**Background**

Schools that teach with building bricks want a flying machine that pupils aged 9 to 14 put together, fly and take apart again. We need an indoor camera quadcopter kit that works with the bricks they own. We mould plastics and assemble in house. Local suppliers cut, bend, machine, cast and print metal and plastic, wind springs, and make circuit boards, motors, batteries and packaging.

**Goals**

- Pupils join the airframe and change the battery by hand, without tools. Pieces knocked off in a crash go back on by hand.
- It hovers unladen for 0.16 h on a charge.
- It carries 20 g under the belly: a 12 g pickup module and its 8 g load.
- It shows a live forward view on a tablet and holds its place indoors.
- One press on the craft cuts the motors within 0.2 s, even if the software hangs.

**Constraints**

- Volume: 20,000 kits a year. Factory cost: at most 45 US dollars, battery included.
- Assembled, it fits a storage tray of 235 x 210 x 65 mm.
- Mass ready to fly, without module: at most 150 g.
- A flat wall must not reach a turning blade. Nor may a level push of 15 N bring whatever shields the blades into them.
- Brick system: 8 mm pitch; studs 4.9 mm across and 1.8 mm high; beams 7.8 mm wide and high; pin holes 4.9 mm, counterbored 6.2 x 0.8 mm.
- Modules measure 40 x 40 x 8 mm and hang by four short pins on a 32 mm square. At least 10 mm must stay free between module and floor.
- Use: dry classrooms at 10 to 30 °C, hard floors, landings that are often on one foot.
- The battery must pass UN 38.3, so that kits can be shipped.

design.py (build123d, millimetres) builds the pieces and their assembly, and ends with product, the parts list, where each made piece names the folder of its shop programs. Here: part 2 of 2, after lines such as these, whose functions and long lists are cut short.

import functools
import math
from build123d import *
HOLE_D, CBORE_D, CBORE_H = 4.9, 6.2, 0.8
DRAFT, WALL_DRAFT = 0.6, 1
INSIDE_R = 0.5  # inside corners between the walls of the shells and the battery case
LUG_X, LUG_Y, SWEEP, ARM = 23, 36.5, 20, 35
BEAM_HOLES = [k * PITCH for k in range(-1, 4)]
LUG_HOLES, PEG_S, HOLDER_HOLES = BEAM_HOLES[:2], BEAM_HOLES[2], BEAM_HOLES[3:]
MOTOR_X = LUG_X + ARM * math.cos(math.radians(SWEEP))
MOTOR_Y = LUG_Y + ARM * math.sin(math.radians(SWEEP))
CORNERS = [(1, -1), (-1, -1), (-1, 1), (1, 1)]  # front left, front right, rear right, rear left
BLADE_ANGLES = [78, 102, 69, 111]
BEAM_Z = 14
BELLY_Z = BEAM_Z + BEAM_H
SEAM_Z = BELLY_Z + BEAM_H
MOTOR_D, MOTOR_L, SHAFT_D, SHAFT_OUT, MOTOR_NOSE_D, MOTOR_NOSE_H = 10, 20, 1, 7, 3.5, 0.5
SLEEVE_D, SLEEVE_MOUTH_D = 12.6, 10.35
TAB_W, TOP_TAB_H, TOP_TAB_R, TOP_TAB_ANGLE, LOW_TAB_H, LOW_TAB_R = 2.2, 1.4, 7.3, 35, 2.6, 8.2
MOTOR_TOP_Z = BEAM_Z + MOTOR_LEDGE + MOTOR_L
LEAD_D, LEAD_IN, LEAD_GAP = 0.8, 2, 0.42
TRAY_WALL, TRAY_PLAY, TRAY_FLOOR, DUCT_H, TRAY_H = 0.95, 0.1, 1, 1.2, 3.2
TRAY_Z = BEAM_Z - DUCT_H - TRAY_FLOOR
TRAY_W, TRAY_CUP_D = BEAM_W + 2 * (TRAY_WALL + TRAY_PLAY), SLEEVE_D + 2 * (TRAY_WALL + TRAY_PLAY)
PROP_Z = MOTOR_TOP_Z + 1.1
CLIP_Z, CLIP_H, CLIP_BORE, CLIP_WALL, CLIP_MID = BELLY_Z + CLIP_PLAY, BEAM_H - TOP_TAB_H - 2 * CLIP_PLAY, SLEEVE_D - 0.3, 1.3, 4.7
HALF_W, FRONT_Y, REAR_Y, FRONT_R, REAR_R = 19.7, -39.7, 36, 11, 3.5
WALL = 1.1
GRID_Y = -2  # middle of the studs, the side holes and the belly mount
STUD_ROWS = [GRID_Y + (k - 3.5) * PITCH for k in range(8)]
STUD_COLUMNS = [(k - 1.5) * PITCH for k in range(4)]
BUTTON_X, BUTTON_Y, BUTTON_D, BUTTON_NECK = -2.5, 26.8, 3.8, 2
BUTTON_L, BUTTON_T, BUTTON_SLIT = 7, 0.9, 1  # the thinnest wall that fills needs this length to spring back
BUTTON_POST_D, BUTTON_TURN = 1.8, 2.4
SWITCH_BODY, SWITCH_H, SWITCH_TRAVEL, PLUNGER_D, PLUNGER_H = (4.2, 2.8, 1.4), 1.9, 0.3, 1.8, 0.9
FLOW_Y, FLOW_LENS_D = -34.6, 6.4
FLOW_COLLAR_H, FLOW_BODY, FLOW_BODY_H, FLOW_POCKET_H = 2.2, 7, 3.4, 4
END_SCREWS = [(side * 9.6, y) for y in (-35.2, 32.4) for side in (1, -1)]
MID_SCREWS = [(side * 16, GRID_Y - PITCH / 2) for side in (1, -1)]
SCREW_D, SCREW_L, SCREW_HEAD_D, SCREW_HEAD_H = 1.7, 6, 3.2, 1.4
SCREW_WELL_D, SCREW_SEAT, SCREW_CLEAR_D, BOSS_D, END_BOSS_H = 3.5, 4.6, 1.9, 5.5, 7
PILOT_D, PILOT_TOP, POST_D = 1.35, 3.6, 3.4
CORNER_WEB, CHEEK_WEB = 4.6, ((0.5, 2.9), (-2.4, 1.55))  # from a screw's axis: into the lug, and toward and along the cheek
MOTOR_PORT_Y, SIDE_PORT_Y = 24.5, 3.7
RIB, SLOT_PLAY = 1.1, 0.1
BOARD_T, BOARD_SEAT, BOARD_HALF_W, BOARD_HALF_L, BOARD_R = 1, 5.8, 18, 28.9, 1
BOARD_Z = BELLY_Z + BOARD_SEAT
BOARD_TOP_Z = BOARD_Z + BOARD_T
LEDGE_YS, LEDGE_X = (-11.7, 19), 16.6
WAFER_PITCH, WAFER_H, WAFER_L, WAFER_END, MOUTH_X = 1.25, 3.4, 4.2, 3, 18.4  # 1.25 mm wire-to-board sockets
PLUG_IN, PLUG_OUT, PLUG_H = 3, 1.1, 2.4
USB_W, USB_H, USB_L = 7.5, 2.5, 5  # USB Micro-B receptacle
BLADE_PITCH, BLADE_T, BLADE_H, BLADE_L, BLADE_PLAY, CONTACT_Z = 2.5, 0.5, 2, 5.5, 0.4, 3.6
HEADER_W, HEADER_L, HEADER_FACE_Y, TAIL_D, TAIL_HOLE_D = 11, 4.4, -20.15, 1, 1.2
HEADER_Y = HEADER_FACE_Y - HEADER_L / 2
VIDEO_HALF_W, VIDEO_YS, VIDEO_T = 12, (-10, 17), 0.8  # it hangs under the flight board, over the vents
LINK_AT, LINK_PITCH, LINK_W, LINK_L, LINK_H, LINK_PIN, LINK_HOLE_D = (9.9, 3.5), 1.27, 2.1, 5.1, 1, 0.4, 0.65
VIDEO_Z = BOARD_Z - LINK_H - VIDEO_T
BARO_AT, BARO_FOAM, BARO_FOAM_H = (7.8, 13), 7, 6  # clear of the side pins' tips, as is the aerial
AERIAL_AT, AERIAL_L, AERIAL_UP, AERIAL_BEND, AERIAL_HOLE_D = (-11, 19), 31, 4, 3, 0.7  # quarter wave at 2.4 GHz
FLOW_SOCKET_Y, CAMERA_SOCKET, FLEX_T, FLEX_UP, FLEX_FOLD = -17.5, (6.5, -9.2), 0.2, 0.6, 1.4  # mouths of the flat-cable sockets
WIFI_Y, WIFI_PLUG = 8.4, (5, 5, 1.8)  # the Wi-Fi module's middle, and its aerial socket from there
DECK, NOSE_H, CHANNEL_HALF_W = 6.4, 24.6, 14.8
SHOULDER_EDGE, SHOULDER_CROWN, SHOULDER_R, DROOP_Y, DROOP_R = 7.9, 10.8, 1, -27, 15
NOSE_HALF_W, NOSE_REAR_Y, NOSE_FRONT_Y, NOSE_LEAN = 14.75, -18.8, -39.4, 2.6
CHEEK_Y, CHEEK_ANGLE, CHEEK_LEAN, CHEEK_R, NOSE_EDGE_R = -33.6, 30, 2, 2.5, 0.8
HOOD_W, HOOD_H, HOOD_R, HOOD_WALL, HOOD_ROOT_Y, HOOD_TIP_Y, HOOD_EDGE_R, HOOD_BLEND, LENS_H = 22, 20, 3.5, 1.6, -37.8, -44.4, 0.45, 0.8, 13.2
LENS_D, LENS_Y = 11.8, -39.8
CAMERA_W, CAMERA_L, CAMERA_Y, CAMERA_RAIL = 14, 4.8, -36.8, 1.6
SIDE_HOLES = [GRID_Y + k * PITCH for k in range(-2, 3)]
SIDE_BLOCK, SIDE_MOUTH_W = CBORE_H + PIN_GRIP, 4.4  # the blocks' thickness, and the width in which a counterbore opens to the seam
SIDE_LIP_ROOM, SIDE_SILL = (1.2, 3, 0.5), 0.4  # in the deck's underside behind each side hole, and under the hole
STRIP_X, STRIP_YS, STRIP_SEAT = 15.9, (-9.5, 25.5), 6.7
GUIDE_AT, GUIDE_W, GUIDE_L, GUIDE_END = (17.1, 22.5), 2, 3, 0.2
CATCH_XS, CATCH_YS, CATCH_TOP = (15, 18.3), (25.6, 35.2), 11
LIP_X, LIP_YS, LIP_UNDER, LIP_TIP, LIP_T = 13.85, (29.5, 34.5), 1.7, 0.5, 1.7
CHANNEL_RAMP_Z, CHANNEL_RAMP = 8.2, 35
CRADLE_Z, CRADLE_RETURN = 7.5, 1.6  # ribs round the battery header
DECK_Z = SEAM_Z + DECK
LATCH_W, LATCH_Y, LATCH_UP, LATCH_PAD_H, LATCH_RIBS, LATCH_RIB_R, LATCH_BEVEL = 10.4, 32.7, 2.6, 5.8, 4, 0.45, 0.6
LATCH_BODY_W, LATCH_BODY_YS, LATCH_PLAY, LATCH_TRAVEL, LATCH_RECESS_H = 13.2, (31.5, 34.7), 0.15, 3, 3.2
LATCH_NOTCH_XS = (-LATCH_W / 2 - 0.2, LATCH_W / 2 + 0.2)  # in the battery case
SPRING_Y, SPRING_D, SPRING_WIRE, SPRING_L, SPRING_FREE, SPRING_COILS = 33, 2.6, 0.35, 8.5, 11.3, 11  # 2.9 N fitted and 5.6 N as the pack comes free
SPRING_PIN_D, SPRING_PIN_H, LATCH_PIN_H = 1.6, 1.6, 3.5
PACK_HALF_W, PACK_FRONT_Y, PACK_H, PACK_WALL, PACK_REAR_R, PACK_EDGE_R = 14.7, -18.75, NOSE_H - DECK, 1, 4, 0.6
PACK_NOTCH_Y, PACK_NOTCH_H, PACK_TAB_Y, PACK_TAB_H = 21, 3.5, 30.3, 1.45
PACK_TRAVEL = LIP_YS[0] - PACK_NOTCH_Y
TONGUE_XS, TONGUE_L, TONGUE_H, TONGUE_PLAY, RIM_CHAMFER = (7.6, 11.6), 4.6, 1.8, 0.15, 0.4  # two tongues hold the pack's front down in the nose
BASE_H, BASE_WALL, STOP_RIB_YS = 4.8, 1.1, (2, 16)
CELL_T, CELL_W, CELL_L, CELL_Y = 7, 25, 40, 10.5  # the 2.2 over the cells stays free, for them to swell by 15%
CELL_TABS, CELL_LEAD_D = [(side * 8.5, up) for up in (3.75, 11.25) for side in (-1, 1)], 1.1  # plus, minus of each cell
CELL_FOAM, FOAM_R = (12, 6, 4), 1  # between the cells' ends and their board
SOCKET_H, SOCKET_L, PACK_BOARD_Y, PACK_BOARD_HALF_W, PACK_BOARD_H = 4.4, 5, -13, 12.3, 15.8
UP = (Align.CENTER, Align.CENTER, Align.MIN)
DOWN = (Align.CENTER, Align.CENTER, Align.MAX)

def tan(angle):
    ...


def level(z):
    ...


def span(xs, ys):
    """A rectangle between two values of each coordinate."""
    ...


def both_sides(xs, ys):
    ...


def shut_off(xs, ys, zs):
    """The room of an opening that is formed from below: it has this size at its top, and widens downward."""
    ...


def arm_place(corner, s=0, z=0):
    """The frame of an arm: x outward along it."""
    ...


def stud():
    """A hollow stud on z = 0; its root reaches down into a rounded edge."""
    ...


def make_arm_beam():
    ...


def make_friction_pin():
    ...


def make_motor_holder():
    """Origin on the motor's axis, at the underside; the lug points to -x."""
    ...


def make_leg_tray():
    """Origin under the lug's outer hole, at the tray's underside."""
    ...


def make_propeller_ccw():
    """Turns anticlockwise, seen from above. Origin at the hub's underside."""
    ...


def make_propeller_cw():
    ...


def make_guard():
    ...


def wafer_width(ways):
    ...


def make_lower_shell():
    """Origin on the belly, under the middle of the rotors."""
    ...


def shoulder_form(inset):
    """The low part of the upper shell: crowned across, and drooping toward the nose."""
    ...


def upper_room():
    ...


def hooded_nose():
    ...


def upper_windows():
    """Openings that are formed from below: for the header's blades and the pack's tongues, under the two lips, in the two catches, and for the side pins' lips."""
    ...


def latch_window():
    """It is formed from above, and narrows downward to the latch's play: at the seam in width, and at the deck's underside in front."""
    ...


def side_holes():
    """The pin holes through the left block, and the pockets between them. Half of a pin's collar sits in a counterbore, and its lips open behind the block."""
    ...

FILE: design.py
def header_cradle():
    """Two angled ribs that hang in the nose and back the battery header, so that its solder tails take no push."""
    x, y, rib = HEADER_W / 2, HEADER_FACE_Y - HEADER_L, RIB + 0.3
    with BuildPart() as cradle:
        with BuildSketch(level(NOSE_H - WALL)):
            add(both_sides((x, x + rib), (y - rib, NOSE_REAR_Y - WALL / 2)))
            add(both_sides((x - CRADLE_RETURN, x + rib), (y - rib, y)))
        extrude(amount=CRADLE_Z + WALL - NOSE_H, taper=DRAFT)
        extrude(level(CRADLE_Z) * span((-x - 0.6, x + 0.6), (y - 0.6, NOSE_REAR_Y + 1)), 1, taper=35, mode=Mode.SUBTRACT)
    return cradle.part


def make_upper_shell():
    """Origin on the seam, over the middle of the rotors."""
    board_top, ceiling = BOARD_TOP_Z - SEAM_Z, DECK - WALL
    with BuildPart() as catch:  # holds the battery's tab down
        extrude(level(DECK) * span(CATCH_XS, CATCH_YS), CATCH_TOP - DECK, taper=WALL_DRAFT)
        chamfer(catch.faces().sort_by(Axis.Z)[-1].edges().sort_by(Axis.Y)[0], 1.6)
        fillet(catch.faces().sort_by(Axis.Z)[-1].edges().sort_by(Axis.Y)[1:], 0.5)
        with BuildSketch(Plane.XZ.offset(-LIP_YS[0])):  # the lip's top is a ramp that centres the pack as it is set down
            under = DECK + LIP_UNDER
            Polygon((LIP_X, under), (CATCH_XS[0] + 0.5, under), (CATCH_XS[0] + 0.5, under + LIP_T), (CATCH_XS[0] + 0.1, under + LIP_T), (LIP_X, under + LIP_TIP), align=None)
        extrude(amount=LIP_YS[0] - LIP_YS[1])
    with BuildPart() as inside:
        with Locations([(x, y, BOARD_Z - SEAM_Z) for x, y in END_SCREWS]):  # screw posts
            Cone(POST_D / 2, POST_D / 2 + NOSE_H * tan(DRAFT), NOSE_H + 1.5, align=UP)
        x, y = END_SCREWS[0]
        with BuildSketch(level(NOSE_H)):  # webs of the front posts
            add(both_sides((x - 1.4, x + 1.4), (FRONT_Y, y)))
        extrude(amount=-NOSE_H, taper=DRAFT)
        with BuildSketch(level(NOSE_H)):  # webs that join these posts fully to the cheeks
            with Locations(Location((x, y), -CHEEK_ANGLE)):
                add(span(*CHEEK_WEB))
            mirror(about=Plane.YZ)
        extrude(amount=DECK - WALL - NOSE_H, taper=DRAFT)
        with BuildSketch(level(NOSE_H)):  # seat and rails that square the front camera's plate, with a lead-in
            edge, seat, mouth = CAMERA_W / 2 + SLOT_PLAY / 2, CAMERA_Y + 0.04, CAMERA_Y + CAMERA_RAIL
            Polygon((LENS_D / 2 + 0.2, FRONT_Y), (x, FRONT_Y), (x, mouth), (edge + 0.5, mouth), (edge, mouth - 0.6), (edge, seat), (LENS_D / 2 + 0.2, seat), align=None)
            mirror(about=Plane.YZ)
        extrude(amount=LENS_H - CAMERA_W / 2 - NOSE_H, taper=DRAFT)
        with BuildSketch(level(ceiling)):  # guides that hold the latch upright while the shells are closed
            front = LATCH_BODY_YS[0] - LATCH_PLAY
            add(both_sides((LATCH_W / 2 - 1.4, x), (front - RIB, front)))
            add(both_sides((LATCH_BODY_W / 2 + LATCH_PLAY, x), (front - RIB, END_SCREWS[-1][1])))
        extrude(amount=-ceiling, taper=DRAFT)
        add(header_cradle())
        with BuildSketch(level(NOSE_H)):  # the nose's rear corners carry the blocks on round the foremost side holes
            add(both_sides((HALF_W - SIDE_BLOCK - 0.15, NOSE_HALF_W - WALL / 2), (SIDE_HOLES[0] - HOLE_D / 2 - 0.9, NOSE_REAR_Y - WALL / 2)))
        extrude(amount=-NOSE_H, taper=DRAFT)
        with Locations((BUTTON_X, BUTTON_Y, board_top)):  # backs the board over the power switch
            Cone(1, 1.1, ceiling - board_top, align=UP)
        with BuildSketch(level(board_top)):  # pads that clamp the board
            with Locations(MID_SCREWS):
                Circle(POST_D / 2)
            for y in LEDGE_YS:
                add(both_sides((LEDGE_X, BOARD_HALF_W), (y - RIB / 2, y + RIB / 2)))
        extrude(amount=-board_top)
        with BuildSketch():  # the wall under each side hole goes on below the seam
            for y in SIDE_HOLES:
                add(both_sides((HALF_W - SIDE_BLOCK, HALF_W - WALL - SLOT_PLAY), (y - HOLE_D / 2, y + HOLE_D / 2)))
        extrude(amount=-SIDE_SILL)
        with Locations([(x, y, ceiling) for x, y in MID_SCREWS]):
            Cone(POST_D / 2, POST_D / 2 + 0.1, ceiling, align=DOWN)
    with BuildPart() as channel:  # for the battery; it ends flush with the nose's back, and its corners are square only where the pack's tabs run
        with BuildSketch(Plane.XZ.offset(1 - NOSE_REAR_Y)) as section:
            add(span((-CHANNEL_HALF_W, CHANNEL_HALF_W), (DECK, NOSE_H)))
            fillet(section.vertices().group_by(Axis.Y)[0], INSIDE_R)
        extrude(amount=NOSE_REAR_Y - 1 - LIP_YS[0])
        split(bisect_by=Plane((0, NOSE_REAR_Y, 0), z_dir=(0, 1, tan(DRAFT))), keep=Keep.TOP)
    with BuildPart() as shell:
        add(shoulder_form(0))
        add(channel.part, mode=Mode.SUBTRACT)
        extrude(level(DECK) * span((-CHANNEL_HALF_W, CHANNEL_HALF_W), (LIP_YS[0], REAR_Y + 1)), NOSE_H, mode=Mode.SUBTRACT)
        with BuildSketch(Plane.XZ.offset(-NOSE_REAR_Y)):  # lead-in along the channel's edges
            flare = CHANNEL_HALF_W + 2 * tan(CHANNEL_RAMP)
            Polygon((-CHANNEL_HALF_W, CHANNEL_RAMP_Z), (CHANNEL_HALF_W, CHANNEL_RAMP_Z), (flare, CHANNEL_RAMP_Z + 2), (-flare, CHANNEL_RAMP_Z + 2), align=None)
        extrude(amount=NOSE_REAR_Y - CATCH_YS[0] - 0.5, mode=Mode.SUBTRACT)
        add(hooded_nose())
        add(catch.part)
        mirror(catch.part, about=Plane.YZ)
        with Locations([(x, y, NOSE_H) for x in STUD_COLUMNS for y in STUD_ROWS[:2]]):
            add(stud())
        add(upper_room() - inside.part, mode=Mode.SUBTRACT)
        add(split(inside.part, Plane.XY, Keep.BOTTOM, mode=Mode.PRIVATE))
        add(upper_windows(), mode=Mode.SUBTRACT)
        add(latch_window(), mode=Mode.SUBTRACT)
        add(side_holes(), mode=Mode.SUBTRACT)
        mirror(side_holes(), about=Plane.YZ, mode=Mode.SUBTRACT)
        with BuildSketch(level(STRIP_SEAT)):  # seats for the light strips
            add(both_sides((STRIP_X, HALF_W + 1), STRIP_YS))
        extrude(amount=SHOULDER_CROWN, mode=Mode.SUBTRACT)
        with BuildSketch(level(STRIP_SEAT)):
            with Locations([(side * GUIDE_AT[0], GUIDE_AT[1]) for side in (1, -1)]):
                Rectangle(GUIDE_W + 2 * SLOT_PLAY, GUIDE_L + 2 * SLOT_PLAY)
        extrude(amount=ceiling - INSIDE_R - STRIP_SEAT, mode=Mode.SUBTRACT)
        with BuildSketch(Plane((0, CAMERA_Y, LENS_H), z_dir=(0, -1, 0))):
            Circle(LENS_D / 2 + SLOT_PLAY)
        extrude(amount=3, mode=Mode.SUBTRACT)
        with Locations([(x, y, PILOT_TOP) for x, y in END_SCREWS + MID_SCREWS]):
            Cone(PILOT_D / 2 + SCREW_L / 2 * tan(DRAFT), PILOT_D / 2 - SCREW_L / 2 * tan(DRAFT), SCREW_L, align=DOWN, mode=Mode.SUBTRACT)
    return shell.part


@functools.cache
def make_light_strip_left():
    """In the upper shell's frame; its leg takes the light up from the flight board."""
    with BuildPart() as strip:
        add(shoulder_form(0))
        extrude(level(STRIP_SEAT) * span((STRIP_X + 0.05, HALF_W + 1), (STRIP_YS[0] + 0.1, STRIP_YS[1] - 0.1)), SHOULDER_CROWN, mode=Mode.INTERSECT)
        with BuildSketch(level(STRIP_SEAT)):
            with Locations(GUIDE_AT):
                Rectangle(GUIDE_W, GUIDE_L)
        extrude(amount=GUIDE_END - STRIP_SEAT, taper=WALL_DRAFT)
    return strip.part


def make_light_strip_right():
    with BuildPart() as strip:
        add(make_light_strip_left())
        mirror(about=Plane.YZ, mode=Mode.REPLACE)
    return strip.part


def make_battery_latch():
    """Origin on top of its spring."""
    deck, foot = DECK_Z - (BELLY_Z + WALL + SPRING_L), LATCH_TRAVEL - SPRING_L
    top, back = deck + LATCH_UP, REAR_Y - 0.2 - SPRING_Y
    with BuildPart() as latch:
        with BuildSketch(Plane.XZ.offset(SPRING_Y - LATCH_BODY_YS[0])):
            add(span((-LATCH_BODY_W / 2, LATCH_BODY_W / 2), (foot, deck - WALL)))
            add(span((-SPRING_D / 2 - 0.3, SPRING_D / 2 + 0.3), (foot, 0)), mode=Mode.SUBTRACT)
        extrude(amount=LATCH_BODY_YS[0] - LATCH_BODY_YS[1])
        soles = latch.edges().group_by(Axis.Z)[0]  # lead-in to the lower shell's guides
        chamfer(soles.filter_by(Axis.X), LATCH_BEVEL)
        with BuildSketch(Plane.YZ) as head:
            add(span((LATCH_Y - SPRING_Y, back), (top - LATCH_PAD_H, top)))
            chamfer(head.vertices().group_by(Axis.Y)[-1], LATCH_BEVEL)
            with Locations([(back, top - LATCH_PAD_H + (k + 0.7) * 1.3) for k in range(LATCH_RIBS)]):  # ribs for a thumbnail
                Circle(LATCH_RIB_R)
        extrude(amount=LATCH_W / 2, both=True)
        Cone(SPRING_PIN_D / 2 - 0.2, SPRING_PIN_D / 2, LATCH_PIN_H, align=DOWN)
    return latch.part


def make_latch_spring():
    with BuildPart() as spring:
        Cylinder(SPRING_D / 2, SPRING_L, align=UP)
        Cylinder(SPRING_D / 2 - SPRING_WIRE, SPRING_L, align=UP, mode=Mode.SUBTRACT)
    return spring.part


# ---- Battery

def pack_outline(inset):
    return span((inset - PACK_HALF_W, PACK_HALF_W - inset), (PACK_FRONT_Y + inset, REAR_Y - inset))


@functools.cache
def pack_form(inset):
    with BuildPart() as form:
        extrude(pack_outline(inset), PACK_H - inset, taper=DRAFT)
        fillet(form.faces().sort_by(Axis.Z)[-1].edges().sort_by(Axis.Y)[-1], PACK_REAR_R - inset)
        corners = form.edges().filter_by(lambda e: e.center().Z > 1 and (abs(e.center().X) > 1 or e.center().Y < 0))
        fillet(corners, INSIDE_R if inset else PACK_EDGE_R)
    return form.part


@functools.cache
def cover_notches():
    """Notches in the cover's rim: for the shell's lips, the latch and the socket."""
    with BuildPart() as notches:
        add(shut_off((PACK_HALF_W - 2 * PACK_WALL + 0.1, PACK_HALF_W + 1), (PACK_NOTCH_Y, REAR_Y + 1), (0, PACK_NOTCH_H)))
        mirror(about=Plane.YZ)
        add(shut_off(LATCH_NOTCH_XS, (REAR_Y - 2 * PACK_WALL, REAR_Y + 1), (0, LATCH_RECESS_H)))
        add(shut_off((-HEADER_W / 2 - 0.1, HEADER_W / 2 + 0.1), (PACK_FRONT_Y - 1, PACK_FRONT_Y + 2 * PACK_WALL), (0, CONTACT_Z + SOCKET_H / 2 + 0.1)))
    return notches.part


def make_battery_cover():
    with BuildPart() as cover:
        add(pack_form(0))
        with Locations([(x, y, PACK_H) for x in STUD_COLUMNS for y in STUD_ROWS[2:]]):
            add(stud())
        add(pack_form(PACK_WALL), mode=Mode.SUBTRACT)
        wall = PACK_HALF_W - PACK_WALL / 2
        with BuildSketch(level(PACK_H - PACK_WALL)):  # slots for the board, and ribs that the base stops on
            for way in (1, -1):
                add(both_sides((PACK_BOARD_HALF_W - 1.1, wall), (PACK_BOARD_Y + way * (BOARD_T / 2 + SLOT_PLAY), PACK_BOARD_Y + way * (BOARD_T / 2 + RIB + 0.2))))
            for y in STOP_RIB_YS:
                add(both_sides((CELL_W / 2 + 0.5, wall), (y - RIB / 2 - 0.1, y + RIB / 2 + 0.1)))
        extrude(amount=BASE_H + PACK_WALL - PACK_H, taper=DRAFT)
        with BuildSketch(Plane.XZ):  # lead-in along the rim
            with Locations([(side * PACK_HALF_W, 0) for side in (1, -1)]):
                RegularPolygon(RIM_CHAMFER, 4)
        extrude(amount=REAR_Y, both=True, mode=Mode.SUBTRACT)
        with BuildPart():  # tongues, with ramps on their tips
            with BuildSketch():
                add(both_sides(TONGUE_XS, (PACK_FRONT_Y - TONGUE_L, PACK_FRONT_Y + PACK_WALL / 2)))
            tongues = extrude(amount=TONGUE_H)
            chamfer([e for e in tongues.edges().group_by(Axis.Y)[0] if e.center().Z > 0.1], 0.9)
        roots = cover.edges().filter_by(Axis.X).filter_by_position(Axis.Z, TONGUE_H - 0.1, TONGUE_H + 0.1).filter_by_position(Axis.Y, PACK_FRONT_Y - 0.1, PACK_FRONT_Y + 0.1)
        fillet(roots, INSIDE_R)
        add(cover_notches(), mode=Mode.SUBTRACT)
    return cover.part


def latch_recess():
    """Its sides lie flush with the cover's notch; the wall that the latch bears on stays upright."""
    with BuildPart() as recess:
        add(shut_off(LATCH_NOTCH_XS, (LATCH_Y - 1, REAR_Y + 1), (0, LATCH_RECESS_H)))
        split(bisect_by=Plane((0, LATCH_Y - 0.1, 0), z_dir=(0, 1, -tan(DRAFT))), keep=Keep.TOP)
        fillet(recess.faces().sort_by(Axis.Z)[-1].edges().sort_by(Axis.Y)[0], INSIDE_R)
    return recess.part


def make_battery_base():
    with BuildPart() as room:
        extrude(level(BASE_H) * pack_outline(PACK_WALL + BASE_WALL), PACK_WALL - BASE_H, taper=DRAFT)
        reach = LATCH_W / 2 + 0.3 + PACK_WALL
        extrude(span((-reach, reach), (LATCH_Y - 0.1 - PACK_WALL, REAR_Y)), LATCH_RECESS_H + PACK_WALL, taper=DRAFT, mode=Mode.SUBTRACT)
        fillet(room.edges().filter_by(lambda e: e.center().Z < LATCH_RECESS_H), INSIDE_R)
    with BuildPart() as base:
        extrude(pack_outline(PACK_WALL), BASE_H, taper=DRAFT)
        fillet(base.edges().filter_by_position(Axis.Z, 1, BASE_H - 1), INSIDE_R)
        add(room.part, mode=Mode.SUBTRACT)
        add(latch_recess(), mode=Mode.SUBTRACT)
        with BuildSketch():  # tabs that go under the shell's lips
            add(both_sides((PACK_HALF_W - PACK_WALL - 0.3, PACK_HALF_W - 0.05), (PACK_TAB_Y, REAR_Y - PACK_WALL - 0.05)))
        extrude(amount=PACK_TAB_H)
        extrude(span((-HEADER_W / 2, HEADER_W / 2), (PACK_FRONT_Y, PACK_FRONT_Y + PACK_WALL + 0.3)), PACK_WALL)  # sill under the socket
        extrude(level(BASE_H) * span((-HEADER_W / 2 - 0.2, HEADER_W / 2 + 0.2), (PACK_FRONT_Y, PACK_FRONT_Y + 3)), PACK_WALL - BASE_H, taper=DRAFT, mode=Mode.SUBTRACT)
    return base.part


def make_cell():
    with BuildPart() as cell:
        Box(CELL_W, CELL_L, CELL_T, align=UP)
        fillet(cell.edges().filter_by(Axis.Y), 0.3 * CELL_T)
        fillet(cell.faces().sort_by(Axis.Y)[-1].edges(), 0.9)
    return cell.part


def make_cell_foam():
    with BuildPart() as foam:
        with BuildSketch():
            RectangleRounded(*CELL_FOAM[:2], FOAM_R)
        extrude(amount=CELL_FOAM[2])
    return foam.part


# ---- Boards and what stands on them

def ways(count, pitch):
    return [(k - (count - 1) / 2) * pitch for k in range(count)]


LINKS = [(side * LINK_AT[0], LINK_AT[1]) for side in (-1, 1)]
LINK_HOLES = [(x, y + step) for x, y in LINKS for step in ways(4, LINK_PITCH)]


def make_flight_board():
    with BuildPart() as board:
        with BuildSketch():
            RectangleRounded(2 * BOARD_HALF_W, 2 * BOARD_HALF_L, BOARD_R)
            with Locations(MID_SCREWS):
                Circle(SCREW_CLEAR_D / 2, mode=Mode.SUBTRACT)
            with Locations([(x, HEADER_Y) for x in ways(4, BLADE_PITCH)]):
                Circle(TAIL_HOLE_D / 2, mode=Mode.SUBTRACT)
            with Locations(LINK_HOLES):
                Circle(LINK_HOLE_D / 2, mode=Mode.SUBTRACT)
            with Locations(AERIAL_AT):
                Circle(AERIAL_HOLE_D / 2, mode=Mode.SUBTRACT)
        extrude(amount=BOARD_T)
    return board.part


def make_video_board():
    """Origin under the flight board's."""
    with BuildPart() as board:
        with BuildSketch():
            with Locations((0, sum(VIDEO_YS) / 2)):
                RectangleRounded(2 * VIDEO_HALF_W, VIDEO_YS[1] - VIDEO_YS[0], BOARD_R)
            with Locations(LINK_HOLES):
                Circle(LINK_HOLE_D / 2, mode=Mode.SUBTRACT)
        extrude(amount=VIDEO_T)
    return board.part


def make_battery_board():
    """Origin at the middle of its lower edge."""
    with BuildPart() as board:
        with BuildSketch():
            RectangleRounded(2 * PACK_BOARD_HALF_W, PACK_BOARD_H, BOARD_R, align=(Align.CENTER, Align.MIN))
            with Locations([(x, CONTACT_Z - PACK_WALL) for x in ways(4, BLADE_PITCH)] + CELL_TABS):
                Circle(TAIL_HOLE_D / 2, mode=Mode.SUBTRACT)
        extrude(amount=BOARD_T)
    return board.part


def make_barometer_foam():
    """Origin on its adhesive face, which sticks to the deck. The face that lies on the sensor is bare and open-celled."""
    with BuildPart() as foam:
        with BuildSketch():
            RectangleRounded(BARO_FOAM, BARO_FOAM, FOAM_R)
        extrude(amount=BARO_FOAM_H)
    return foam.part


def wafer(count):
    """A right-angle 1.25 mm socket that hangs under z = 0, its mouth at x = 0."""
    width = wafer_width(count)
    with BuildPart() as socket:
        Box(WAFER_L, width, WAFER_H, align=(Align.MAX, Align.CENTER, Align.MAX))
        with Locations((0, 0, -WAFER_H / 2)):
            Box(PLUG_IN, width - 1, PLUG_H, align=(Align.MAX, Align.CENTER, Align.CENTER), mode=Mode.SUBTRACT)
        with Locations((0, 0, -WAFER_H)):
            Box(PLUG_IN, 1.2, 1, align=(Align.MAX, Align.CENTER, Align.MIN), mode=Mode.SUBTRACT)  # keyway
        with Locations([(-PLUG_IN, y, -WAFER_H / 2) for y in ways(count, WAFER_PITCH)]):
            Box(2.2, 0.3, 0.5, align=(Align.MIN, Align.CENTER, Align.CENTER))
        with Locations([(-WAFER_L, y, 0) for y in ways(count, WAFER_PITCH)]):
            Box(1, 0.3, 0.25, align=(Align.MAX, Align.CENTER, Align.MAX))
    return socket.part


def make_motor_socket():
    return wafer(2)


def make_module_socket():
    return wafer(4)


def make_motor_plug():
    """In its socket's frame."""
    with BuildPart() as plug:
        with Locations((0, 0, -WAFER_H / 2)):
            Box(PLUG_IN, wafer_width(2) - 1 + 0.04, PLUG_H, align=(Align.MAX, Align.CENTER, Align.CENTER))
            Box(PLUG_OUT, wafer_width(2), PLUG_H + 0.4, align=(Align.MIN, Align.CENTER, Align.CENTER))
        with Locations((0, 0, 0.1 - WAFER_H)):
            Box(PLUG_IN - 0.5, 1, 0.6, align=(Align.MAX, Align.CENTER, Align.MIN))  # key
        with Locations([(-PLUG_IN, y, -WAFER_H / 2) for y in ways(2, WAFER_PITCH)]):
            Box(2.4, 0.3, 0.5, align=(Align.MIN, Align.CENTER, Align.CENTER), mode=Mode.SUBTRACT)
    return plug.part


def make_usb_socket():
    """USB Micro-B, hanging under z = 0, its mouth at x = 0."""
    with BuildPart() as socket:
        for inset, length, mode in ((0, USB_L, Mode.ADD), (0.3, USB_L - 1.2, Mode.SUBTRACT)):
            with BuildSketch(Plane.YZ) as shell:
                add(span((inset - USB_W / 2, USB_W / 2 - inset), (inset - USB_H, -inset)))
                chamfer(shell.vertices().group_by(Axis.Y)[-1], 0.9 - inset / 2)
            extrude(amount=-length, mode=mode)
        with Locations((-0.7, 0, 0.6 - USB_H)):
            Box(USB_L - 1, 5, 0.6, align=(Align.MAX, Align.CENTER, Align.MIN))
    return socket.part


def make_power_switch():
    """A tactile switch that hangs under z = 0."""
    with BuildPart() as switch:
        Box(*SWITCH_BODY, align=DOWN)
        with GridLocations(SWITCH_BODY[0], 1.6, 2, 2):
            Box(0.5, 0.6, 0.4, align=DOWN)
        with Locations((0, 0, -SWITCH_H)):
            Cylinder(PLUNGER_D / 2 + 0.03, PLUNGER_H + SWITCH_TRAVEL, align=UP, mode=Mode.SUBTRACT)
    return switch.part


def make_switch_plunger():
    with BuildPart() as plunger:
        Cylinder(PLUNGER_D / 2, PLUNGER_H, align=UP)
    return plunger.part


def make_battery_header():
    """Stands on the flight board; its four blades point to +y."""
    row = DECK_Z + CONTACT_Z - BOARD_TOP_Z
    with BuildPart() as header:
        Box(HEADER_W, HEADER_L, row + SOCKET_H / 2, align=UP)
        chamfer(header.faces().sort_by(Axis.Z)[-1].edges(), 0.5)
        with Locations([(x, HEADER_L / 2, row) for x in ways(4, BLADE_PITCH)]):
            Box(BLADE_T, BLADE_L, BLADE_H, align=(Align.CENTER, Align.MIN, Align.CENTER))
        chamfer(header.edges().filter_by(Axis.X).group_by(Axis.Y)[-1], 0.5)
        with Locations([(x, 0) for x in ways(4, BLADE_PITCH)]):
            Cylinder(TAIL_D / 2, BOARD_T + 1, align=DOWN)
    return header.part


def make_battery_socket():
    """Stands on the battery board, its mouth toward +z."""
    with BuildPart() as socket:
        Box(HEADER_W, SOCKET_H, SOCKET_L, align=UP)
        with Locations([(x, 0, SOCKET_L) for x in ways(4, BLADE_PITCH)]):
            Box(BLADE_T + 0.1, BLADE_H + 2 * BLADE_PLAY, SOCKET_L - 0.5, align=DOWN, mode=Mode.SUBTRACT)
        with Locations([(x, 0) for x in ways(4, BLADE_PITCH)]):
            Cylinder(TAIL_D / 2, BOARD_T + 0.8, align=DOWN)
    return socket.part


def make_link_header():
    """A straight pin header that is soldered into both boards; its strip spaces them. Origin under the strip."""
    with BuildPart() as header:
        Box(LINK_W, LINK_L, LINK_H, align=UP)
        with Locations([(0, y, -VIDEO_T - 0.7) for y in ways(4, LINK_PITCH)]):
            Box(LINK_PIN, LINK_PIN, VIDEO_T + LINK_H + BOARD_T + 2 * 0.7, align=UP)
    return header.part


def make_front_camera():
    """Looks along +z; origin at the front of its body."""
    with BuildPart() as camera:
        Box(CAMERA_W, CAMERA_W, 1.2, align=DOWN)
        Box(8.5, 8.5, CAMERA_L, align=DOWN)
        Cylinder(LENS_D / 2, CAMERA_Y - LENS_Y, align=UP)
        chamfer(camera.edges().sort_by(Axis.Z)[-1], 0.4)
        with Locations((0, 0, CAMERA_Y - LENS_Y)):
            Cone(2.6, LENS_D / 2 - 1.3, 1, align=DOWN, mode=Mode.SUBTRACT)
        with BuildSketch(Plane.XZ.shift_origin((0, 0, CAMERA_Y - LENS_Y - 1))):  # the lens
            with BuildLine():
                Polyline((0, 0.7), (0, 0), (2.4, 0))
                RadiusArc((0, 0.7), (2.4, 0), 4.5)
            make_face()
        revolve(axis=Axis.Z)
    return camera.part


def make_flow_camera():
    """Looks down; origin at the shoulder of its body."""
    with BuildPart() as camera:
        Box(FLOW_BODY, FLOW_BODY, FLOW_BODY_H, align=UP)
        Cylinder(FLOW_LENS_D / 2, FLOW_COLLAR_H, align=DOWN)
        chamfer(camera.edges().sort_by(Axis.Z)[0], 0.3)
        with Locations((0, 0, -FLOW_COLLAR_H)):
            Cone(1.8, 0.7, 0.8, align=UP, mode=Mode.SUBTRACT)
    return camera.part


def make_motor_can():
    """Origin on its front face."""
    with BuildPart() as can:
        Cylinder(MOTOR_D / 2, MOTOR_L, align=DOWN)
        fillet(can.edges().group_by(Axis.Z)[-1], 0.4)
        Cylinder(MOTOR_NOSE_D / 2, MOTOR_NOSE_H, align=UP)
        with Locations((0, 0, -MOTOR_L)):
            Cylinder(MOTOR_D / 2 - 0.5, 0.4, align=UP, mode=Mode.SUBTRACT)  # the brush cap lies inside the rim
        with PolarLocations(3.5, 6, 30):
            Cylinder(0.45, 0.8, align=DOWN, mode=Mode.SUBTRACT)  # vent holes
        with Locations((0, 0, MOTOR_NOSE_H)):
            Cylinder(SHAFT_D / 2 + 0.03, MOTOR_L - 1.5, align=DOWN, mode=Mode.SUBTRACT)
    return can.part


def make_motor_shaft():
    with BuildPart() as shaft:
        with Locations((0, 0, SHAFT_OUT)):
            Cylinder(SHAFT_D / 2, SHAFT_OUT + MOTOR_L - 3, align=DOWN)
        chamfer(shaft.edges().group_by(Axis.Z)[-1], 0.1)
    return shaft.part


def make_screw():
    with BuildPart() as screw:
        with BuildSketch(Plane.XZ) as half:
            Polygon((0, -SCREW_L), (0.15, -SCREW_L), (SCREW_D / 2, 0.8 * SCREW_D - SCREW_L), (SCREW_D / 2, 0), (SCREW_HEAD_D / 2, 0), (SCREW_HEAD_D / 2, SCREW_HEAD_H), (0, SCREW_HEAD_H), align=None)
            fillet(half.vertices().group_by(Axis.Y)[-1].sort_by(Axis.X)[-1], 0.6)
        revolve(axis=Axis.Z)
        with BuildSketch(level(SCREW_HEAD_H)):
            Rectangle(1.8, 0.4)
            Rectangle(0.4, 1.8)
        extrude(amount=-0.9, mode=Mode.SUBTRACT)
    return screw.part


def port_place(side, y):
    return Location((side * MOUTH_X, y, BOARD_Z), (0, 0, 0 if side > 0 else 180))


def lead(corner, way, finish):
    """One of a motor's two leads: down into the tray, along it through the peg, round under the belly and up into its plug."""
    sx, sy = corner
    arm, across, duct_z, port_z = arm_place(corner), way * sx * sy * LEAD_GAP, BEAM_Z - DUCT_H / 2, BOARD_Z - WAFER_H / 2
    inward = tuple(-arm.x_axis.direction)
    along = lambda s, z: tuple((arm * Location((s, across, z))).position)
    y = MOTOR_PORT_Y + way * WAFER_PITCH / 2
    plug_x, turn = MOUTH_X + PLUG_OUT, 2.6
    points = [(along(ARM - LEAD_IN, MOTOR_TOP_Z - MOTOR_L + 0.4), (0, 0, -1)), (along(ARM - LEAD_IN, duct_z + turn), (0, 0, -1)), (along(ARM - LEAD_IN - turn, duct_z), inward),
              (along(PEG_S, duct_z), inward), (along(BEAM_HOLES[0] - TRAY_W / 2, duct_z), inward),
              ((sx * (7 + way * LEAD_GAP), sy * 27.4, 14.8), (0, -sy, 0.35)), ((sx * 12.5, sy * (22.5 + way * LEAD_GAP), 18), (sx, 0, 0.4)),
              ((sx * plug_x, sy * (y - 0.6), port_z - 2 * turn), (sx, sy * 0.15, 0)), ((sx * (plug_x + turn + 0.2), sy * y, port_z - turn), (0, 0, 1)), ((sx * plug_x, sy * y, port_z), (-sx, 0, 0))]
    return {"d": LEAD_D, "finish": finish, "through": [["frame", list(at), list(heading)] for at, heading in points]}


def cable(d, finish, body, *points):
    return {"d": d, "finish": finish, "through": [[body, list(at), list(heading)] for at, heading in points]}


if __name__ == "__main__":
    beam, holder, tray, pin, guard = make_arm_beam(), make_motor_holder(), make_leg_tray(), make_friction_pin(), make_guard()
    can, shaft, screw, cell, link = make_motor_can(), make_motor_shaft(), make_screw(), make_cell(), make_link_header()
    prop_cw, prop_ccw, motor_socket, motor_plug = make_propeller_cw(), make_propeller_ccw(), make_motor_socket(), make_motor_plug()
    prop_places = [Location((sx * MOTOR_X, sy * MOTOR_Y, PROP_Z), (0, 0, angle)) for (sx, sy), angle in zip(CORNERS, BLADE_ANGLES)]
    assembly = Compound(children=[
        Location((0, 0, BELLY_Z)) * make_lower_shell(),  # Lower shell-1
        Location((0, 0, SEAM_Z)) * make_upper_shell(),  # Upper shell-1
        Location((0, 0, SEAM_Z)) * make_light_strip_left(),  # Light strip left-1
        Location((0, 0, SEAM_Z)) * make_light_strip_right(),  # Light strip right-1
        *[Location((x, y, BELLY_Z + SCREW_SEAT), (180, 0, 0)) * screw for x, y in END_SCREWS + MID_SCREWS],  # Screw
        Location((0, SPRING_Y, BELLY_Z + WALL + SPRING_L)) * make_battery_latch(),  # Battery latch-1
        Location((0, SPRING_Y, BELLY_Z + WALL)) * make_latch_spring(),  # Latch spring-1
        Location((0, 0, BOARD_Z)) * make_flight_board(),  # Flight board-1
        *[port_place(sx, sy * MOTOR_PORT_Y) * motor_socket for sx, sy in CORNERS],  # Motor socket
        *[port_place(sx, sy * MOTOR_PORT_Y) * motor_plug for sx, sy in CORNERS],  # Motor plug
        port_place(1, SIDE_PORT_Y) * make_module_socket(),  # Module socket-1
        port_place(-1, SIDE_PORT_Y) * make_usb_socket(),  # USB socket-1
        Location((BUTTON_X, BUTTON_Y, BOARD_Z)) * make_power_switch(),  # Power switch-1
        Location((BUTTON_X, BUTTON_Y, BOARD_Z - SWITCH_H)) * make_switch_plunger(),  # Switch plunger-1
        Location((0, HEADER_Y, BOARD_TOP_Z)) * make_battery_header(),  # Battery header-1
        Location((*BARO_AT, DECK_Z - WALL), (180, 0, 0)) * make_barometer_foam(),  # Barometer foam-1
        Location((0, 0, VIDEO_Z)) * make_video_board(),  # Video board-1
        *[Location((x, y, BOARD_Z - LINK_H)) * link for x, y in LINKS],  # Link header
        Location((0, CAMERA_Y, SEAM_Z + LENS_H), (90, 0, 0)) * make_front_camera(),  # Front camera-1
        Location((0, FLOW_Y, BELLY_Z + FLOW_COLLAR_H)) * make_flow_camera(),  # Flow camera-1
        Location((0, 0, DECK_Z)) * make_battery_cover(),  # Battery cover-1

        Location((0, 0, DECK_Z)) * make_battery_base(),  # Battery base-1
        *[Location((0, CELL_Y, DECK_Z + PACK_WALL + k * CELL_T)) * cell for k in range(2)],  # Cell
        Location((0, CELL_Y - CELL_L / 2, DECK_Z + PACK_WALL + 1.5 * CELL_T), (90, 0, 0)) * make_cell_foam(),  # Cell foam-1
        Location((0, PACK_BOARD_Y + BOARD_T / 2, DECK_Z + PACK_WALL), (90, 0, 0)) * make_battery_board(),  # Battery board-1
        Location((0, PACK_BOARD_Y - BOARD_T / 2, DECK_Z + CONTACT_Z), (90, 0, 0)) * make_battery_socket(),  # Battery socket-1
        *[arm_place(corner, 0, BEAM_Z) * beam for corner in CORNERS],  # Arm beam
        *[arm_place(corner, s, BELLY_Z) * pin for corner in CORNERS for s in LUG_HOLES + HOLDER_HOLES],  # Friction pin
        *[arm_place(corner, ARM, BEAM_Z) * holder for corner in CORNERS],  # Motor holder
        *[arm_place(corner, 0, TRAY_Z) * tray for corner in CORNERS],  # Leg tray
        *[arm_place(corner, ARM, MOTOR_TOP_Z) * can for corner in CORNERS[0::2]],  # Motor can CW
        *[arm_place(corner, ARM, MOTOR_TOP_Z) * can for corner in CORNERS[1::2]],  # Motor can CCW
        *[arm_place(corner, ARM, MOTOR_TOP_Z) * shaft for corner in CORNERS[0::2]],  # Motor shaft CW
        *[arm_place(corner, ARM, MOTOR_TOP_Z) * shaft for corner in CORNERS[1::2]],  # Motor shaft CCW
        *[place * prop_cw for place in prop_places[0::2]],  # Propeller CW
        *[place * prop_ccw for place in prop_places[1::2]],  # Propeller CCW
        *[Location((side * MOTOR_X, 0, CLIP_Z), (0, 0, 90 - side * 90)) * guard for side in (1, -1)],  # Guard
    ])

    WHITE, GREY = "#f1eeea plastic", "#a9a6ae plastic"
    MOTOR = "coreless motor 10 x 20, shaft 1, 7.4 V, 1.6 A, 1.3 ohm, 30000 rpm unloaded"
    MOTOR_CW, MOTOR_CCW = f"{MOTOR}, clockwise, red lead plus and blue minus", f"{MOTOR}, anticlockwise, white lead plus and black minus"
    SWITCH = "tactile switch 4.2 x 2.8, surface mount, 32 V 50 mA, 2 N, with its own return spring"
    ROTORS = ["front left", "front right", "rear right", "rear left"]
    PROPS, CANS, SHAFTS = ([f"{piece} {hand}" for hand in ("CW-1", "CCW-1", "CW-2", "CCW-2")] for piece in ("Propeller", "Motor can", "Motor shaft"))
    LINK_HEADERS = ["Link header-1", "Link header-2"]
    ARMS = range(1, 5)
    PACK = ["Battery cover-1", "Battery base-1", "Cell-1", "Cell-2", "Cell foam-1", "Battery board-1", "Battery socket-1"]
    ON_BOARD = [f"Motor socket-{n}" for n in ARMS] + ["Module socket-1", "USB socket-1"]
    ABOVE, BELOW = [0, 0, 1], [0, 0, -1]
    pins = lambda n, first=0, last=4: [f"Friction pin-{4 * n - 3 + k}" for k in range(first, last)]
    moulded = lambda folder, material, finish: {"folder": folder, "material": material, "finish": finish}
    bought = lambda name, material, finish, grams: {"bought": name, "material": material, "finish": finish, "grams": grams}
    FORWARD, BACK = [0, -1, 0], [0, 1, 0]
    cell_z, radio_z, lens_z, camera_back = DECK_Z + PACK_WALL, BOARD_TOP_Z + AERIAL_UP, SEAM_Z + LENS_H, CAMERA_Y + CAMERA_L
    wifi_x, wifi_y, wifi_z = WIFI_PLUG[0], WIFI_Y + WIFI_PLUG[1], VIDEO_Z - WIFI_PLUG[2]
    flex_x, edge_y, duct_x = CAMERA_SOCKET[0], -BOARD_HALF_L - 0.8, VIDEO_HALF_W - 0.6
    fold = [BELLY_Z + WALL + 0.4 + k * FLEX_FOLD for k in range(3)]
    product = {
        "name": "Brick-built classroom quadcopter",
        "yearly": 20000,
        "pieces": {
            "Lower shell": moulded("lower_shell", "ABS", WHITE),
            "Upper shell": moulded("upper_shell", "ABS", WHITE),
            "Light strip left": moulded("light_strip_left", "PC", "#e6dce4 plastic"),
            "Light strip right": moulded("light_strip_right", "PC", "#e6dce4 plastic"),
            "Battery latch": moulded("battery_latch", "ABS", WHITE),
            "Latch spring": {"folder": "latch_spring", "material": "stainless steel 304", "finish": "stainless steel"},
            "Battery cover": moulded("battery_cover", "ABS", GREY),
            "Battery base": moulded("battery_base", "ABS", GREY),
            "Arm beam": moulded("arm_beam", "ABS", GREY),
            "Motor holder": moulded("motor_holder", "ABS", GREY),
            "Leg tray": moulded("leg_tray", "ABS", GREY),
            "Friction pin": moulded("friction_pin", "acetal (POM)", "black plastic"),
            "Guard": moulded("guard", "PC", GREY),
            "Propeller CW": moulded("propeller_cw", "PA6", "clear"),  # undyed nylon, which is translucent and fills blades of 0.6 where PC won't
            "Propeller CCW": moulded("propeller_ccw", "PA6", "clear"),
            "Flight board": {"folder": "flight_board", "material": "FR4", "finish": "black"},
            "Video board": {"folder": "video_board", "material": "FR4", "finish": "black"},
            "Battery board": {"folder": "battery_board", "material": "FR4", "finish": "green"},
            "Cell foam": {"folder": "cell_foam", "material": "foam", "finish": "black foam"},
            "Barometer foam": {"folder": "barometer_foam", "material": "foam", "finish": "black foam"},
            "Screw": {"bought": f"TAPPING {SCREW_D}x{SCREW_L}"},
            "Motor can CW": bought(MOTOR_CW, "steel, nickel plated", "nickel", 7.3),
            "Motor shaft CW": bought(MOTOR_CW, "stainless steel", "steel", 0.2),
            "Motor can CCW": bought(MOTOR_CCW, "steel, nickel plated", "nickel", 7.3),
            "Motor shaft CCW": bought(MOTOR_CCW, "stainless steel", "steel", 0.2),
            "Cell": bought("lithium polymer pouch cell 702540, 3.7 V, 600 mAh, 25 C", "foil pouch, lithium polymer", "silver foil", 15),
            "Front camera": bought("camera module 8 MP with its own H.264 and JPEG encoder, lens 11.8, USB by flat cable 60 long, 3.3 V 0.6 W", "plastic and glass", "black plastic", 1.4),
            "Flow camera": bought("optical-flow camera module 7 x 7, flat cable 40 long, 3.3 V 0.1 W", "plastic and glass", "black plastic", 0.4),
            "Motor socket": bought("wire-to-board socket 1.25 mm, 2 ways, right-angle, 2.5 A", "PA6 and brass", "#efe6cf plastic", 0.08),
            "Motor plug": bought("crimp plug 1.25 mm, 2 ways, keyed, 2.5 A", "PA6 and brass", "white plastic", 0.06),
            "Module socket": bought("wire-to-board socket 1.25 mm, 4 ways, right-angle, 2 A", "PA6 and brass", "#efe6cf plastic", 0.12),
            "USB socket": bought("USB Micro-B receptacle, surface mount", "stainless steel", "nickel", 0.2),
            "Power switch": bought(SWITCH, "PA6 and brass", "nickel", 0.03),
            "Switch plunger": bought(SWITCH, "PA6", "black plastic", 0.01),
            "Battery header": bought("battery blade header 2.5 mm, 4 ways, right-angle, 8 A", "PA6 and brass", "black plastic", 1.1),
            "Battery socket": bought("battery blade socket 2.5 mm, 4 ways, 8 A", "PA6 and brass", "black plastic", 0.5),
            "Link header": bought("pin header 1x4, 1.27 mm pitch, straight, strip 1 high, 1 A", "PA6 and brass", "black plastic", 0.05),
        },
        "bodies": {"frame": [], "latch": ["Battery latch-1"], "battery": PACK, "plunger": ["Switch plunger-1"],
                   **{f"{name} rotor": [axle, prop] for name, axle, prop in zip(ROTORS, SHAFTS, PROPS)}},
        "joins": [
            ["Light strip left-1", "Upper shell-1", "glue"], ["Light strip right-1", "Upper shell-1", "glue"],
            ["Front camera-1", "Upper shell-1", "glue"], ["Flow camera-1", "Lower shell-1", "glue"],
            ["Barometer foam-1", "Upper shell-1", "glue"],  # stuck to the deck, so that no adhesive comes near the sensor's vent
            *[[copy, "Flight board-1", "solder"] for copy in ON_BOARD + LINK_HEADERS + ["Power switch-1", "Battery header-1"]],
            *[[copy, "Video board-1", "solder"] for copy in LINK_HEADERS], ["Battery socket-1", "Battery board-1", "solder"],
            ["Battery base-1", "Battery cover-1", "weld"],  # an ultrasonic shear joint, drawn as welded, without the 0.2 that melts away
            ["Cell-1", "Battery base-1", "glue"], ["Cell-2", "Cell-1", "glue"], ["Cell foam-1", "Cell-2", "glue"], ["Cell foam-1", "Battery board-1", "glue"],  # by double-sided tape
            # Pins, trays and guards have ramps both ways, so that a pupil pulls them off again.
            *[[pin_name, f"Arm beam-{n}", "snap"] for n in ARMS for pin_name in pins(n)],
            *[[pin_name, "Lower shell-1", "snap"] for n in ARMS for pin_name in pins(n, 0, 2)],
            *[[pin_name, f"Motor holder-{n}", "snap"] for n in ARMS for pin_name in pins(n, 2, 4)],
            *[[motor, f"Motor holder-{n}", "press"] for n, motor in zip(ARMS, CANS)],
            *[[f"Leg tray-{n}", f"Arm beam-{n}", "press"] for n in ARMS],
            *[[f"Leg tray-{n}", f"Motor holder-{n}", "snap"] for n in ARMS],
            *[[f"Motor plug-{n}", f"Motor socket-{n}", "press"] for n in ARMS],  # a friction lock that unplugs by hand
            *[[prop, axle, "press"] for prop, axle in zip(PROPS, SHAFTS)],
            *[[f"Guard-{1 if sx > 0 else 2}", f"Motor holder-{n}", "snap"] for n, (sx, _) in zip(ARMS, CORNERS)],
        ],
        "joints": [
            *[{"name": name, "type": "hinge", "on": "frame", "moves": f"{name} rotor", "at": [sx * MOTOR_X, sy * MOTOR_Y, MOTOR_TOP_Z], "axis": [0, 0, sx * sy]}
              for name, (sx, sy) in zip(ROTORS, CORNERS)],
            {"name": "latch", "type": "slide", "on": "frame", "moves": "latch", "at": [0, SPRING_Y, DECK_Z], "axis": BELOW, "range": [0, LATCH_TRAVEL]},
            {"name": "battery", "type": "slide", "on": "frame", "moves": "battery", "at": [0, 0, DECK_Z], "axis": [0, 1, 0], "range": [0, PACK_TRAVEL],
             "after": {"latch": LATCH_TRAVEL}, "lifts_off": True},  # only when slid back; at home its tongues hold it down in front and the lips behind
            {"name": "switch", "type": "slide", "on": "frame", "moves": "plunger", "at": [BUTTON_X, BUTTON_Y, BOARD_Z - SWITCH_H], "axis": ABOVE, "range": [0, SWITCH_TRAVEL]},
        ],
        "stops": [{"joint": "latch", "at": 0, "between": ["Battery latch-1", "Upper shell-1"]},
                  {"joint": "latch", "at": LATCH_TRAVEL, "between": ["Battery latch-1", "Lower shell-1"]},
                  {"joint": "battery", "at": 0, "between": ["Battery cover-1", "Upper shell-1"]},
                  {"joint": "battery", "at": PACK_TRAVEL, "between": ["Battery cover-1", "Upper shell-1"]}],
        "limbs": [{"name": "power button", "of": "Lower shell-1", "at": [BUTTON_X + BUTTON_L, BUTTON_Y, BELLY_Z + BUTTON_T / 2], "axis": BACK, "range": [0, BUTTON_TURN],
                   "box": [[BUTTON_X - BUTTON_D / 2 - 0.05, BUTTON_Y - BUTTON_D / 2 - 0.05, -0.1], [BUTTON_X + BUTTON_L, BUTTON_Y + BUTTON_D / 2 + 0.05, BOARD_SEAT - SWITCH_H]]}],
        "followers": [{"joint": "switch", "between": ["Switch plunger-1", "power button"], "toward": -1}],
        "springs": [{"copy": "Latch spring-1", "from": ["frame", [0, SPRING_Y, BELLY_Z + WALL]], "to": ["latch", [0, SPRING_Y, BELLY_Z + WALL + SPRING_L]]}],
        # The drive is direct, and each motor gives 2.36 mN m an ampere. Hover: 16000 rpm, 1.8 mN m, 0.8 A, 32 g of lift; with the payload 2.1 mN m.
        # Flat out on 7.4 V: 21600 rpm, 3.4 mN m, 1.5 A, 59 g of lift, so the four lift 1.6 times the laden craft. The current limit allows 3.6 mN m.
        "drives": [{"joint": name, "by": [motor, axle], "rated": 0.0025, "peak": 0.0036, "speed": 21600 * 6, "brake": False} for name, motor, axle in zip(ROTORS, CANS, SHAFTS)],
        "tools": [{"on": "Lower shell-1", "at": [0, GRID_Y, BELLY_Z], "payload_kg": 0.02}],  # the pickup's 8 g load, and an estimated 12 g for the module itself
        "balances": True,
        # Rails:
        #   7.4 V, 2.9 A mean, 7 A peak: two cells in series -> cell leads -> 8 A fuse and protection on the battery board -> 8 A blade socket and header
        #     -> master switch Q6 on the flight board -> motors, light strips and the 5 V converter
        #   5 V, 1 A: step-down converter on the flight board -> video board (0.45 A peak, by the link header), module socket (0.2 A) and the 3.3 V regulator
        #   3.3 V, 0.1 A: regulator on the flight board, fed through a diode each from 5 V and from USB -> controller, radio, inertial sensor, barometer and flow camera
        #   3.3 V, 0.55 A peak: 2 A step-down converter on the video board -> Wi-Fi module and front camera. That board sheds 0.7 W, over the belly's vents
        #     and by five ground pins into the flight board's plane
        # Motors: on low-side switches Q1 to Q4 with flyback diodes; two leads run in the leg tray to a keyed 2.5 A plug in sockets J3 to J6, plus on pin 1.
        #   One diagonal has the clockwise motor and the other the anticlockwise one. They have no brakes and no encoders.
        #   A 30 milliohm shunt under each switch goes to an analogue input. The controller holds each motor to 1.6 A, and stops all four within 50 ms
        #   if one draws what only a blocked rotor does at that duty. If the controller hangs, its watchdog resets it and pull-downs hold the switches off.
        # Sensors: inertial sensor and barometer on the flight board (SPI); flow camera by its flat cable to J7 (SPI); the pack's thermistor by the third blade
        #   to an analogue input; front camera by its flat cable to the video board (USB: 720p H.264 at 3 Mbit/s, and an 8 MP still passed on in 2 s).
        # Stop: the belly button works the on/off chip U7, which opens Q6 within 0.1 s and keeps it open, whatever the controller does. USB can't feed the motors.
        #   U7 takes its 6 uA from the pack through R6 and C25, which carry it over the dip as Q6 closes.
        # USB: the TVS array U8, just behind the socket, clamps both data lines and VBUS.
        "cables": [
            *[lead(corner, way, f"{colour} plastic") for corner, colours in zip(CORNERS, 2 * [("blue", "red"), ("white", "black")]) for way, colour in zip((-1, 1), colours)],
            *[cable(CELL_LEAD_D, "red plastic" if x < 0 else "black plastic", "battery", ((x, CELL_Y - CELL_L / 2, cell_z + up), FORWARD), ((x, PACK_BOARD_Y, cell_z + up), FORWARD)) for x, up in CELL_TABS],
            # The front camera's comes round the flight board's edge to a socket that lies open until the belly goes on.
            cable(FLEX_T, "#b5741e plastic", "frame", ((0, camera_back, lens_z), BACK), ((0, camera_back + 3, lens_z + 3), BACK), ((0, camera_back + 5, lens_z), BELOW),
                  ((flex_x, edge_y, SEAM_Z + 2), BELOW), ((flex_x, edge_y, VIDEO_Z), BELOW), ((flex_x, edge_y + 1.5, VIDEO_Z - 1.5), BACK),
                  ((flex_x, FLOW_SOCKET_Y, VIDEO_Z - 1.5), BACK), ((*CAMERA_SOCKET, VIDEO_Z - FLEX_UP), BACK)),
            # The flow camera's lets the belly stand 30 off while it is plugged in, and then lies in a double fold.
            cable(FLEX_T, "#b5741e plastic", "frame", ((0, FLOW_Y + FLOW_BODY / 2, BOARD_Z - 1), BACK), ((0, -BOARD_HALF_L - 0.5, fold[1]), BELOW),
                  ((0, -BOARD_HALF_L + 1, fold[0]), BACK), ((0, FLOW_SOCKET_Y - 2.5, fold[0]), BACK), ((0, FLOW_SOCKET_Y - 2.5 + FLEX_FOLD / 2, sum(fold[:2]) / 2), ABOVE),
                  ((0, FLOW_SOCKET_Y - 2.5, fold[1]), FORWARD), ((0, -BOARD_HALF_L + 1.5, fold[1]), FORWARD), ((0, -BOARD_HALF_L + 1.5 - FLEX_FOLD / 2, sum(fold[1:]) / 2), ABOVE),
                  ((0, -BOARD_HALF_L + 1.5, fold[2]), BACK), ((0, FLOW_SOCKET_Y - 3, fold[2]), BACK), ((0, FLOW_SOCKET_Y, BOARD_Z - FLEX_UP), BACK)),
            cable(0.6, "white plastic", "frame", ((*AERIAL_AT, BOARD_TOP_Z), ABOVE), ((AERIAL_AT[0], AERIAL_AT[1] - AERIAL_BEND, radio_z), FORWARD),
                  ((AERIAL_AT[0], AERIAL_AT[1] - AERIAL_L + AERIAL_UP, radio_z), FORWARD)),  # radio aerial
            cable(0.8, "grey plastic", "frame", ((wifi_x, wifi_y, wifi_z), [1, 0, 0]), ((duct_x - AERIAL_BEND, wifi_y, wifi_z), [1, 0, 0]), ((duct_x, wifi_y - AERIAL_BEND, wifi_z), FORWARD),
                  ((duct_x, edge_y + AERIAL_BEND, wifi_z), FORWARD), ((duct_x, edge_y, wifi_z + AERIAL_BEND), ABOVE), ((duct_x, edge_y, SEAM_Z + NOSE_H - 2 * WALL), ABOVE)),  # Wi-Fi aerial
        ],
        "order": [
            # The fuselage is built on its back, in the upper shell. One hand holds the belly down on the latch's spring while the first screw goes in.
            {"put": ["Upper shell-1"]},
            {"put": ["Light strip left-1", "Light strip right-1"], "from": ABOVE, "travel": 25},
            {"put": ["Front camera-1"], "path": [[0, 3.6, 0], [0, 0, -30]]},
            {"put": ["Barometer foam-1"], "from": BELOW, "travel": 15},
            {"group": "flight controller", "steps": [
                {"put": ["Flight board-1"]},
                {"put": ON_BOARD + LINK_HEADERS, "from": BELOW, "travel": 10},
                {"put": ["Power switch-1", "Switch plunger-1"], "from": BELOW, "travel": 10},
                {"put": ["Battery header-1"], "from": ABOVE, "travel": 10},
                {"put": ["Video board-1"], "from": BELOW, "travel": 10}]},
            {"put": ["@flight controller"], "from": BELOW, "travel": 20},
            {"put": ["Battery latch-1"], "from": BELOW, "travel": 20},
            {"put": ["Latch spring-1"], "from": BELOW, "travel": 15},
            {"group": "belly", "steps": [{"put": ["Lower shell-1"]}, {"put": ["Flow camera-1"], "from": ABOVE, "travel": 15}]},
            {"put": ["@belly"], "from": BELOW, "travel": 15},
            {"put": [f"Screw-{n}" for n in range(1, 7)], "from": BELOW, "travel": 15},
            *[step for n in ARMS for step in (
                {"group": f"motor unit {n}", "steps": [{"put": [f"Motor holder-{n}"]}, {"put": [CANS[n - 1], SHAFTS[n - 1]], "from": ABOVE, "travel": 20}]},
                {"group": f"arm {n}", "steps": [
                    {"put": [f"Arm beam-{n}"]},
                    {"put": pins(n), "from": ABOVE, "travel": 12},
                    {"put": [f"@motor unit {n}"], "from": ABOVE, "travel": 20}]},
                {"put": [f"@arm {n}"], "from": BELOW, "travel": 30})],
            {"put": [f"Leg tray-{n}" for n in ARMS], "from": BELOW, "travel": 12},
            *[{"put": [f"Motor plug-{n}"], "from": [sx, 0, 0], "travel": 8} for n, (sx, _) in zip(ARMS, CORNERS)],
            *[{"put": [f"Guard-{n}"], "path": [[side * (TOP_TAB_R - SLEEVE_D / 2), 0, 0], [0, 0, 30]]} for n, side in ((1, 1), (2, -1))],
            {"put": PROPS, "from": ABOVE, "travel": 15},
            {"group": "pack board", "steps": [{"put": ["Battery board-1"]}, {"put": ["Battery socket-1"], "from": [0, -1, 0], "travel": 10}]},
            {"group": "cells", "steps": [
                {"put": ["Cell-1"]},
                {"put": ["Cell-2"], "from": ABOVE, "travel": 15},
                {"put": ["Cell foam-1"], "from": FORWARD, "travel": 10},
                {"put": ["@pack board"], "from": FORWARD, "travel": 10}]},
            {"group": "pack", "steps": [
                {"put": ["Battery base-1"]},
                {"put": ["@cells"], "from": ABOVE, "travel": 20},
                {"put": ["Battery cover-1"], "from": ABOVE, "travel": 25}]},
            {"put": ["@pack"], "path": [[0, PACK_TRAVEL - 2, 0], [0, 0, 25]], "aside": {"Battery latch-1": [0, 0, -LATCH_TRAVEL]}},
        ],
        "show": [
            {"move": {"latch": LATCH_TRAVEL}, "seconds": 0.3}, {"move": {"battery": PACK_TRAVEL}, "seconds": 0.4},
            {"move": {"battery": 0}, "seconds": 0.4}, {"move": {"latch": 0}, "seconds": 0.2},
            {"move": {"power button": BUTTON_TURN}, "seconds": 0.2}, {"light": True, "seconds": 0.1}, {"move": {"power button": 0}, "seconds": 0.1},
            {"move": {name: 360 for name in ROTORS}, "seconds": 1.2, "steady": True},
            {"move": {name: 3600 for name in ROTORS}, "seconds": 3.6, "steady": True},
        ],
        "spec": {"size": [209, 184, 56], "grams": 126, "volts": 7.4, "watts": 21, "run_hours": 0.16},
    }
